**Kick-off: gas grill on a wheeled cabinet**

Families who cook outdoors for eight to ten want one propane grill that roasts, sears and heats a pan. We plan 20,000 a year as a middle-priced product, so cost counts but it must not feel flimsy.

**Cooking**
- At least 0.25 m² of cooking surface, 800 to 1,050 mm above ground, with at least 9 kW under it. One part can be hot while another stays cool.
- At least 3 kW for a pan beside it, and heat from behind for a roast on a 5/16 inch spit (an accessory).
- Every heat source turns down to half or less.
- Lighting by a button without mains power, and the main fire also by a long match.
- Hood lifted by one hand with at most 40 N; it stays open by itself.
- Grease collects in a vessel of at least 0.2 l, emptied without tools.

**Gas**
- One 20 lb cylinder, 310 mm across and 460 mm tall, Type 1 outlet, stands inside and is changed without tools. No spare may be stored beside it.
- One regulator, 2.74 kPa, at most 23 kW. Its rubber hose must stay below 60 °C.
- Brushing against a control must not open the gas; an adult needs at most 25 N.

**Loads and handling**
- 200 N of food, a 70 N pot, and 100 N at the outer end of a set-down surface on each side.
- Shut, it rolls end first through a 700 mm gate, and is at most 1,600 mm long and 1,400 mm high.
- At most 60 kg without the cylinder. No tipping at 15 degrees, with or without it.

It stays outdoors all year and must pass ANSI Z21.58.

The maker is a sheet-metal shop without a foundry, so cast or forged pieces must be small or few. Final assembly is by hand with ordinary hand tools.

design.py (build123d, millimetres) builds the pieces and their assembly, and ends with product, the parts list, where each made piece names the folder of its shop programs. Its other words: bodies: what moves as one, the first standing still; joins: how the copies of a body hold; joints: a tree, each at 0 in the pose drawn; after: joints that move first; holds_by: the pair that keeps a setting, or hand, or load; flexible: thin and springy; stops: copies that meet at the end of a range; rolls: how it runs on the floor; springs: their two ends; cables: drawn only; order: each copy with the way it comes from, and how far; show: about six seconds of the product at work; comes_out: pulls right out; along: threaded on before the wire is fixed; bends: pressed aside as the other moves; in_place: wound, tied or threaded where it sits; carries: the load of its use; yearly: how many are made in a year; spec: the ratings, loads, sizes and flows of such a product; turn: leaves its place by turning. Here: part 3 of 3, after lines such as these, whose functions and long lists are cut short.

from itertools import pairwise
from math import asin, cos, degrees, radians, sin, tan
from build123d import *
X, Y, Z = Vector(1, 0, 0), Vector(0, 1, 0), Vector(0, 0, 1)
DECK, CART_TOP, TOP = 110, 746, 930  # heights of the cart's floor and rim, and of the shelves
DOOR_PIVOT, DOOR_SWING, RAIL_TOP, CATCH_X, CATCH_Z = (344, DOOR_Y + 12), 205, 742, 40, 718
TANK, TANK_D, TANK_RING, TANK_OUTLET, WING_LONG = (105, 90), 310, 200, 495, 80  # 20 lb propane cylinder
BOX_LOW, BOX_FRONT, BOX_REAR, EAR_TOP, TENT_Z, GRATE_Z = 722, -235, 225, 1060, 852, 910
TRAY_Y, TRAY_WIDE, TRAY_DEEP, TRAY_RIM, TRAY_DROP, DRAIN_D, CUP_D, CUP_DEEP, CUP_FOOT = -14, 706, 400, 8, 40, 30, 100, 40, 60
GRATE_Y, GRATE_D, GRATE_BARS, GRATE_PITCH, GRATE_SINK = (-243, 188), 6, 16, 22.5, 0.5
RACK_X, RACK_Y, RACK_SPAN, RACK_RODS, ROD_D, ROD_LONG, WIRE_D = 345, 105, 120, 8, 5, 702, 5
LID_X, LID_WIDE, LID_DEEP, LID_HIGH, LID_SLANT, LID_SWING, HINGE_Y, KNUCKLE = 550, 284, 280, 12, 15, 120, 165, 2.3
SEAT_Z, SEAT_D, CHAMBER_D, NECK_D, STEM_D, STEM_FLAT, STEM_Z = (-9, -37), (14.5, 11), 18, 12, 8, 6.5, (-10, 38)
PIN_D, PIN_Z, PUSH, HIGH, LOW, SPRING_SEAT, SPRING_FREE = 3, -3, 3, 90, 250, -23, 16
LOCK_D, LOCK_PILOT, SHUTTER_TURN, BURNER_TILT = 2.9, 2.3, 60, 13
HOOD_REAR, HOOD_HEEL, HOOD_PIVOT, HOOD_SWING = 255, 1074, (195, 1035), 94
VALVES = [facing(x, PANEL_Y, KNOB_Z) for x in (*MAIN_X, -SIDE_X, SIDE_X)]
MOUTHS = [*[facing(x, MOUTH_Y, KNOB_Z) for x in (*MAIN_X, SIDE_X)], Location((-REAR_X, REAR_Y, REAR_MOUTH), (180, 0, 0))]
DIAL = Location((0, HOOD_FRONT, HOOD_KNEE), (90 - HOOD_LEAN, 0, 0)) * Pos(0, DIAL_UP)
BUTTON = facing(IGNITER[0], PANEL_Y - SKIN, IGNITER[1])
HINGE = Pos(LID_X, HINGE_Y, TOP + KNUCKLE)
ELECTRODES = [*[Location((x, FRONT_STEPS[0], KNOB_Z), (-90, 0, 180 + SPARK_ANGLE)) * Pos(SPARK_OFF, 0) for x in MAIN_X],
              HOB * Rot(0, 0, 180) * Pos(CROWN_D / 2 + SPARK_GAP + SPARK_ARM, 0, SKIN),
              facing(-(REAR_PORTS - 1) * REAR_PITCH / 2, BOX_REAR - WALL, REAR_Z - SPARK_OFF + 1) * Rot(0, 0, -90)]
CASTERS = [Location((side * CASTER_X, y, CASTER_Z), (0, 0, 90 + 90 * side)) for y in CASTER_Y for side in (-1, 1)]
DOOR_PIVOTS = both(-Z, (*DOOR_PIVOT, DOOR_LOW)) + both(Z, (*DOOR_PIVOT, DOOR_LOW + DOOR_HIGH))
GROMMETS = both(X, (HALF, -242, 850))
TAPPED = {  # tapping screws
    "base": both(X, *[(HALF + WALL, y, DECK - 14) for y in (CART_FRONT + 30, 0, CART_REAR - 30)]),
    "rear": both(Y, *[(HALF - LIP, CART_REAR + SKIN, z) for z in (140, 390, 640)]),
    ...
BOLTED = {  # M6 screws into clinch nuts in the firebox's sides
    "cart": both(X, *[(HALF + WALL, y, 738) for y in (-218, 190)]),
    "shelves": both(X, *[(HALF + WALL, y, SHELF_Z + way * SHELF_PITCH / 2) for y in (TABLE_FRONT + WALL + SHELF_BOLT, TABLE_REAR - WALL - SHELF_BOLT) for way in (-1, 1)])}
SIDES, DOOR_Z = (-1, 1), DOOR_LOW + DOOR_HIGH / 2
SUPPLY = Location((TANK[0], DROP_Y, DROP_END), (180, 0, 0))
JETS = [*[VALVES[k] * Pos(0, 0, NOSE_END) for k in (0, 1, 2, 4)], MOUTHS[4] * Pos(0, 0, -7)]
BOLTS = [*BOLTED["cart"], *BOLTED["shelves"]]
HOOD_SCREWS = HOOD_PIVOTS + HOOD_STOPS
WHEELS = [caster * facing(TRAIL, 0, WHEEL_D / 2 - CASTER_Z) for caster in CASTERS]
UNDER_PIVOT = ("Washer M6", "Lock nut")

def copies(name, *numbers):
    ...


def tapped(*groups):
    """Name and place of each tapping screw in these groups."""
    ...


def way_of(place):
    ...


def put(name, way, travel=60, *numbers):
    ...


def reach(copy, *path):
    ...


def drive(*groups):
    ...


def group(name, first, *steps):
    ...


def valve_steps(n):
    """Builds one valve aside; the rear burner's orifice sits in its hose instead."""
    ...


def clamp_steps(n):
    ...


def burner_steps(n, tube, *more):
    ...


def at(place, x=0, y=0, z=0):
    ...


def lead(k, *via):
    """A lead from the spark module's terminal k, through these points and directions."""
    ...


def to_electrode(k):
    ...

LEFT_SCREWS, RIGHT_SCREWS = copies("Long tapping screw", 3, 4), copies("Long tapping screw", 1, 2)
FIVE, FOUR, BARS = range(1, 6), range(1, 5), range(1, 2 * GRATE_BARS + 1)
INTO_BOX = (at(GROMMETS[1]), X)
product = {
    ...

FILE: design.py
    "joins": [
        *[[wall, cheek, "weld"] for wall in ("Front wall-1", "Rear wall-1") for cheek in ("Left cheek-1", "Right cheek-1")],  # spot
        *[[f"Shelf bracket-{n}", "Left table-1" if n < 3 else "Right table-1", "weld"] for n in FOUR], ["Tray pull-1", "Grease tray-1", "weld"],  # spot
        *[[f"Venturi-{n}", tube, "weld"] for n, tube in enumerate([*copies("Main burner", 1, 2, 3), "Side tube-1", "Rear burner-1"], 1)],  # spot
        *[["Manifold-1", name, "weld"] for name in ("Drop pipe-1", *copies("Flare nipple", 1, 2))], ["Drop pipe-1", "Flare nipple-3", "weld"], ["Side tube-1", "Burner flange-1", "weld"],  # TIG
        *[[f"Shelf trim-{n}", f"Trim dome-{n}", "weld"] for n in (1, 2)], *[[f"Tube nut-{n}", "Hood handle-1", "weld"] for n in (1, 2)],  # TIG, polished flush
        ["Bracket-1", "Left cheek-1", "weld"], ["Bracket-2", "Right cheek-1", "weld"], ["Hood shell-1", "Left cap-1", "weld"], ["Hood shell-1", "Right cap-1", "weld"],  # spot
        *[[f"Narrow leaf-{n}", f"Wide leaf-{n}", "weld"] for n in (1, 2)], *[[f"Handle plate-{n}", "Hood shell-1", "weld"] for n in (1, 2)],  # spot
        *[[name, "Base-1", "weld"] for name in ("Base beam-1", *copies("Caster plate", *FOUR))],  # spot
        ["Hinge leaf-1", "Right table-1", "weld"], ["Hinge flap-1", "Side lid-1", "weld"],  # laser
        *[[f"Rack rod-{n + 1}", end, "weld"] for n in range(RACK_RODS) for end in copies("Rack end", 1, 2)],  # resistance welded at the crossings
        *[[f"Grate bar-{n}", rib, "weld"] for n in BARS for rib in copies("Grate rib", *((1, 2, 3) if n <= GRATE_BARS else (4, 5, 6)))],  # likewise
        *[[f"Trivet finger-{n}", "Trivet ring-1", "weld"] for n in FOUR],  # the ring's own ends are butt welded too
        *[[f"Clinch nut-{n}", "Right cheek-1" if seat.position.X > 0 else "Left cheek-1", "press"] for n, seat in enumerate(BOLTS, 1)], ["Clinch nut-13", "Base-1", "press"],
        *[[f"Valve stem-{n}", f"Stem pin-{n}", "press"] for n in FIVE],  # the pin is 0.15 to 0.35 oversize until it is driven in
        *[[f"Knob clip-{n}", f"{other}-{n}", how] for n in FIVE for other, how in (("Knob", "press"), ("Valve stem", "clamp"))],
        *[[f"Bumper-{n}", "Hood shell-1", "snap"] for n in (1, 2)], ["Grommet-1", "Right cheek-1", "snap"], ["Grommet-2", "Left cheek-1", "snap"],
        *[[loose, wall, "rests"] for loose in copies("Heat tent", 1, 2, 3) + copies("Grate bar", *BARS) for wall in ("Front wall-1", "Rear wall-1")],
        *[[bar, cheek, "rests"] for bar in copies("Rack rod", 1, RACK_RODS) for cheek in ("Left cheek-1", "Right cheek-1")],
        ["Grease cup-1", "Heat shield-1", "rests"], ["Trivet ring-1", "Drip pan-1", "rests"]],
    "joints": [
        {"name": "hood", "type": "hinge", "on": "frame", "moves": "hood", "at": [0, *HOOD_PIVOT], "axis": -X, "range": [0, HOOD_SWING], "holds_by": "hand"},  # its weight keeps it on either stop
        {"name": "pointer", "type": "hinge", "on": "hood", "moves": "pointer", "at": at(DIAL), "axis": way_of(DIAL), "range": [-130, 130], "holds_by": "load"},
        {"name": "lid", "type": "hinge", "on": "frame", "moves": "lid", "at": at(HINGE), "axis": -X, "range": [0, LID_SWING], "holds_by": "hand"},  # its weight keeps it on either stop
        *[{"name": name, "type": "hinge", "on": "frame", "moves": name, "at": [side * DOOR_PIVOT[0], DOOR_PIVOT[1], DECK], "axis": Z * side, "range": [0, DOOR_SWING], "holds_by": "hand"}
          for name, side in (("left door", -1), ("right door", 1))],  # free when open, and held shut by the magnets
        {"name": "tray", "type": "slide", "on": "frame", "moves": "tray", "at": [0, TRAY_Y, BOX_LOW], "axis": Y, "range": [0, 480], "comes_out": True},
        {"name": "button", "type": "slide", "on": "frame", "moves": "button", "at": at(BUTTON), "axis": Y, "range": [0, 1.5]},
        *[{"name": f"knob {n}", "type": "hinge", "on": "frame", "moves": f"plug {n}", "at": at(valve), "axis": -Y, "range": [0, LOW], "after": {f"push {n}": PUSH},
           "holds_by": [f"Valve plug-{n}", f"Valve body-{n}"]} for n, valve in enumerate(VALVES, 1)],
        *[{"name": f"push {n}", "type": "slide", "on": f"plug {n}", "moves": f"stem {n}", "at": at(valve), "axis": Y, "range": [0, PUSH]}
          for n, valve in enumerate(VALVES, 1)],  # a knob comes right out only at off; elsewhere its pin rides on the cap, 2.5 in
        *[{"name": f"swivel {n}", "type": "hinge", "on": "frame", "moves": f"fork {n}", "at": at(place), "axis": Z} for n, place in enumerate(CASTERS, 1)],
        *[{"name": f"wheel {n}", "type": "hinge", "on": f"fork {n}", "moves": f"wheel {n}", "at": at(place), "axis": Y} for n, place in enumerate(WHEELS, 1)]],
    "stops": [
        {"joint": "hood", "at": 0, "between": ["Bumper-1", "Upper panel-1"]}, {"joint": "hood", "at": HOOD_SWING, "between": ["Right cap-1", "Pivot screw-7"]},
        *[{"joint": "lid", "at": angle, "between": ["Side lid-1", "Right table-1"]} for angle in (0, LID_SWING)],
        {"joint": "left door", "at": 0, "between": ["Wide leaf-1", "Magnetic catch-2"]}, {"joint": "right door", "at": 0, "between": ["Wide leaf-2", "Magnetic catch-1"]},
        {"joint": "tray", "at": 0, "between": ["Grease tray-1", tapped("tray stop")[0][0]]},
        *[{"joint": f"knob {n}", "at": angle, "between": [f"Stem pin-{n}", f"Valve cap-{n}"]} for n in FIVE for angle in (0, LOW)],
        *[{"joint": f"push {n}", "at": depth, "between": [f"Stem pin-{n}", f"{other}-{n}"]} for n in FIVE for depth, other in ((0, "Valve cap"), (PUSH, "Valve plug"))]],
    "bends": [["Tray pull-1", "Rear panel-1"]],
    "springs": [{"copy": f"Valve spring-{n}", "from": [f"plug {n}", at(valve, z=SPRING_SEAT)], "to": [f"stem {n}", at(valve, z=STEM_Z[0])]} for n, valve in enumerate(VALVES, 1)],

    "rolls": {"along": X, "wheels": [[f"wheel {n}", f"Caster wheel-{n}"] for n in FOUR]},
    "cables": [
        *[lead(k, INTO_BOX, ((at(ELECTRODES[k]).X - 90, -242, 854), X), ((at(ELECTRODES[k]).X - 20, -240, 846), X), to_electrode(k)) for k in range(3)],
        lead(3, INTO_BOX, ((0, -242, 856), X), (at(GROMMETS[0]), X), ((450, -120, 835), Y), to_electrode(3)),
        lead(4, ((-400, 150, 840), Y), ((-385, 235, 850), X + Y), ((-330, 260, 885), Z + X), to_electrode(4)),
        lead(5, (at(TAPPED["panel ends"][3], z=3.5), X))],  # earth, on a ring terminal under this screw's head; the sparks return through the bare firebox
    "order": [
        {"put": ["Base-1"]}, put("Clinch nut", -Y, 10, 13), put("Base beam", -Z), put("Caster plate", -Z, 30, *FOUR),
        *[{"put": [f"Caster {part}-{n}" for part in ("stem", "fork", "wheel")], "from": -Z, "travel": 30} for n in FOUR], put("Caster nut", Z, 20, *FOUR),
        put("Kick plate", -Y), put("Left side", -X), put("Right side", X), *drive("sill", "base"), put("Gusset", Z, 30, 1, 2), *drive("gusset"),
        group("barrier", "Tank barrier-1", put("Nut M5", -Z, 15, 1, 2)), put("@barrier", Z, 20), put("Nut M5", -Z, 15, 3, 4),
        put("Rear panel", Y), put("Match peg", -X), put("Top rail", -Y), *drive("rear", "rail"), put("Long tapping screw", X, 15, 5),
        put("Screw M4x16", Y, 20, 1, 2), put("Catch spacer", -Y, 20, 1, 2), put("Magnetic catch", -Y, 20, 1, 2),
        reach("Cylinder-1", Z * 35, -Y * 580), put("Cylinder bolt", Y, WING_LONG),  # the cook puts it in last, through the open doors
        *[group(f"door {n}", f"Narrow leaf-{n}", put("Wide leaf", -Y, 30, n), put(pull, -Y), {"put": screws, "from": Y, "travel": 25})
          for n, pull, screws in ((1, "Left pull", LEFT_SCREWS), (2, "Right pull", RIGHT_SCREWS))],
        put("Door washer", -Y, 30, 1, 2), put("@door 1", -Y), put("@door 2", -Y),
        put("Pivot screw", -Z, 15, 1, 2), put("Pivot screw", Z, 15, 3, 4),
        *[reach(f"{name}-{n}", way_of(seat) * -60, X * (-0.2 * seat.position.X), Y * 70) for name in UNDER_PIVOT for n, seat in enumerate(DOOR_PIVOTS, 1)],
        put("Heat shield", Z, 150), *drive("shield"), put("Grease cup", Z, 45),
        *[group(f"cheek {k}", cheek, *[put("Clinch nut", X * -side, 8, n) for n, seat in enumerate(BOLTS, 1) if seat.position.X * side > 0], put("Bracket", X * -side, 20, k))
          for k, cheek, side in ((1, "Left cheek-1", -1), (2, "Right cheek-1", 1))],
        *[step for n in FIVE for step in valve_steps(n)],
        group("manifold", "Manifold-1", put("Flare nipple", -X, 20, 1), put("Flare nipple", X, 20, 2), put("Drop pipe", Y, 20), put("Flare nipple", -Z, 20, 3), *clamp_steps(1), *clamp_steps(2), *clamp_steps(3)),
        group("firebox", "Front wall-1", put("Rear wall", Y), put("@cheek 1", -X), put("@cheek 2", X), put("Grommet", X, 10, 1), put("Grommet", -X, 10, 2), *drive("tray stop"),
              put("Electrode", Y, 25, 1, 2, 3), put("Nut M8", -Y, 22, 1, 2, 3), put("@manifold", -Y, 100), put("Side hose", -X, 130, 1), put("Side hose", X, 130, 2),
              put("Lower panel", -Y), put("Upper panel", -Y, 80), *drive("panel top"), put("Bezel", -Y, 45, 1, 2, 3), put("Screw M4x8", -Y, 12, *range(1, 7))),
        put("@firebox", Z, 160), *[put("Screw M6x8", way_of(seat), 15, n) for n, seat in enumerate(BOLTED["cart"], 1)],
        {"put": ["Regulator-1"], "in_place": "threaded"},  # its hose bends up to the drop pipe; the cook couples it to the cylinder
        *[step for n, mouth in enumerate(MOUTHS[:3], 1) for step in (
            burner_steps(n, f"Main burner-{n}", put("Shutter screw", -Z, 8, n)),
            {"put": [f"@burner {n}"], "turn": {"at": at(mouth), "axis": X, "angle": BURNER_TILT}, "path": [Y * 10, Y.rotate(Axis.X, BURNER_TILT) * 45, Z * 300]})],
        put("Carry over", Z), *drive("tails", "carry-over"),
        put("Hose inlet", -X, 20, 1), put("Hose inlet", X, 20, 2), *clamp_steps(4), *clamp_steps(5), put("Electrode", -Y, 25, 5), put("Nut M8", Y, 22, 5),
        put("Rear hose", Y), put("Washer M6", -Z, 8, 10), put("Screw M6x12", -Z, 15, 3), put("Orifice", Z, 10, 5),
        burner_steps(5, "Rear burner-1"), put("@burner 5", Z, 250), put("Shutter screw", Y, 8, 5),
        put("Washer M8", -Z, 8), put("Pivot screw", -Z, 18, 9), *[put(name, Z, 15, 9) for name in UNDER_PIVOT], put("Reflector", Z), *drive("reflector"),
        burner_steps(4, "Side tube-1", put("Burner flange", Z, 30), put("Shutter screw", -Z, 8, 4)),
        group("lid", "Side lid-1", {"put": ["Hinge leaf-1", "Hinge flap-1"], "from": -Z, "travel": 20}), group("trivet", "Trivet ring-1", put("Trivet finger", Z, 20, *FOUR)),
        group("left shelf", "Left table-1", put("Shelf bracket", -Z, 70, 1, 2)),
        group("right shelf", "Right table-1", put("Shelf bracket", -Z, 70, 3, 4), put("Drip pan", Z, 70), put("@burner 4", -Z, 20), put("Burner crown", Z), *drive("pan", "crown"),
              put("Electrode", Z, 25, 4), put("Nut M8", -Z, 22, 4), put("@trivet", Z, 70), put("@lid", Z)),
        put("@left shelf", Z, 100), reach("@right shelf", Y * 15, Z * 150),
        *[reach(f"Screw M6x10-{n}", way_of(seat) * 25, Y * (-0.5 * seat.position.Y), -Z * 80) for n, seat in enumerate(BOLTED["shelves"], 1)],
        *[step for n, side in enumerate(SIDES, 1) for step in (group(f"trim {n}", f"Shelf trim-{n}", put("Trim dome", X * side, 20, n)), put(f"@trim {n}", -Y))],
        *[reach(name, Y * 130, -Z * 120) for name, _ in tapped("trim")],
        put("Left fascia", -Y, 80), put("Right fascia", -Y, 80), *drive("fascia"), *[reach(name, way_of(seat) * 25, Y * 100) for name, seat in tapped("panel ends")],
        put("Spark module", Y, 120), put("Igniter nut", -Y, 15), put("Cell", -Y), {"put": ["Button cap-1", "Button-1"], "from": -Y, "travel": 15},
        put("Bezel", -Y, 45, 4, 5), put("Screw M4x8", -Y, 12, *range(7, 11)),
        *[step for n in FIVE for step in (group(f"knob {n}", f"Knob-{n}", put("Knob clip", Y, 30, n)), put(f"@knob {n}", -Y, 40))],
        *[reach(name, Z * 60, -Y * 10, Z * 30, -Y * 500) for name in copies("Heat tent", 1, 2, 3)], *[step for n in (1, 2) for step in (
            group(f"grate {n}", f"Grate rib-{3 * n - 2}", put("Grate rib", Y, 20, 3 * n - 1, 3 * n), put("Grate bar", Z, 50, *range(GRATE_BARS * (n - 1) + 1, GRATE_BARS * n + 1))),
            reach(f"@grate {n}", Z * 33, -Y * 500))],
        group("tray", "Grease tray-1", put("Tray pull", -Z, 20)), put("@tray", Y, 480),
        group("rack", "Rack end-1", put("Rack end", X, 20, 2), put("Rack rod", -Z, 50, *range(1, RACK_RODS + 1))), put("@rack", Z),
        group("handle", "Hood handle-1", put("Tube nut", Y, 15, 1, 2), put("Rosette", Y, 15, 1, 2)),
        group("hood", "Hood shell-1", put("Left cap", -X), put("Right cap", X), put("Handle plate", Y, 30, 1, 2), put("Bumper", -Z, 10, 1, 2), put("@handle", -Y), put("Screw M6x12", Y, 15, 1, 2),
              put("Name plate", way_of(DIAL)), put("Dial bezel", way_of(DIAL)), {"put": ["Thermometer-1", "Pointer-1"], "from": way_of(DIAL), "travel": 70}, put("Nut M10", -way_of(DIAL))),
        put("@hood", Z, 200), put("Pivot screw", X, 15, 5, 7), put("Pivot screw", -X, 15, 6, 8),
        *[reach(f"{name}-{n}", way_of(seat) * -60, Z * (HOOD_PIVOT[1] + 18 - seat.position.Z), Y * 170)
          for name in UNDER_PIVOT for n, seat in enumerate(HOOD_SCREWS, 5)]],  # these nuts and the doors' go on with hood and doors open
    "show": [{"move": {"hood": HOOD_SWING, "lid": LID_SWING, "left door": 100, "right door": 100}, "seconds": 1.6},
             {"move": {f"push {n}": PUSH for n in FIVE}, "seconds": 0.4}, {"move": {f"knob {n}": HIGH for n in FIVE}, "seconds": 1},
             {"move": {"button": 1.5}, "seconds": 0.4}, {"move": {"button": 0}, "seconds": 0.3},
             {"move": {"hood": 0, "left door": 0, "right door": 0}, "seconds": 1.5}, {"move": {"pointer": -70}, "seconds": 0.8}],
    "carries": [{"on": copies("Grate bar", *BARS), "newtons": 200}, {"on": ["Left table-1"], "newtons": 100}, {"on": copies("Trivet finger", *FOUR), "newtons": 70},
                {"on": copies("Rack rod", *range(1, RACK_RODS + 1)), "newtons": 30}],
    "spec": {"size": [1440, None, 1240], "volts": 1.5, "hot": dict.fromkeys([*copies("Main burner", 1, 2, 3), "Rear burner-1", "Burner crown-1"], 400) | {"Burner flange-1": 250, "Reflector-1": 700},
             "loads": [{"joint": "knob 1", "newton_metres": 3}],
             "flows": [{"of": "propane", "bar": 0.0274, "in": at(SUPPLY, z=10), "out": at(jet, z=-4.5), "open": {f"push {n}": PUSH, f"knob {n}": HIGH}, "shut": {f"knob {n}": 0}, "bore": 0.9}
                       for n, jet in zip((1, 2, 3, 5, 4), JETS)]}}
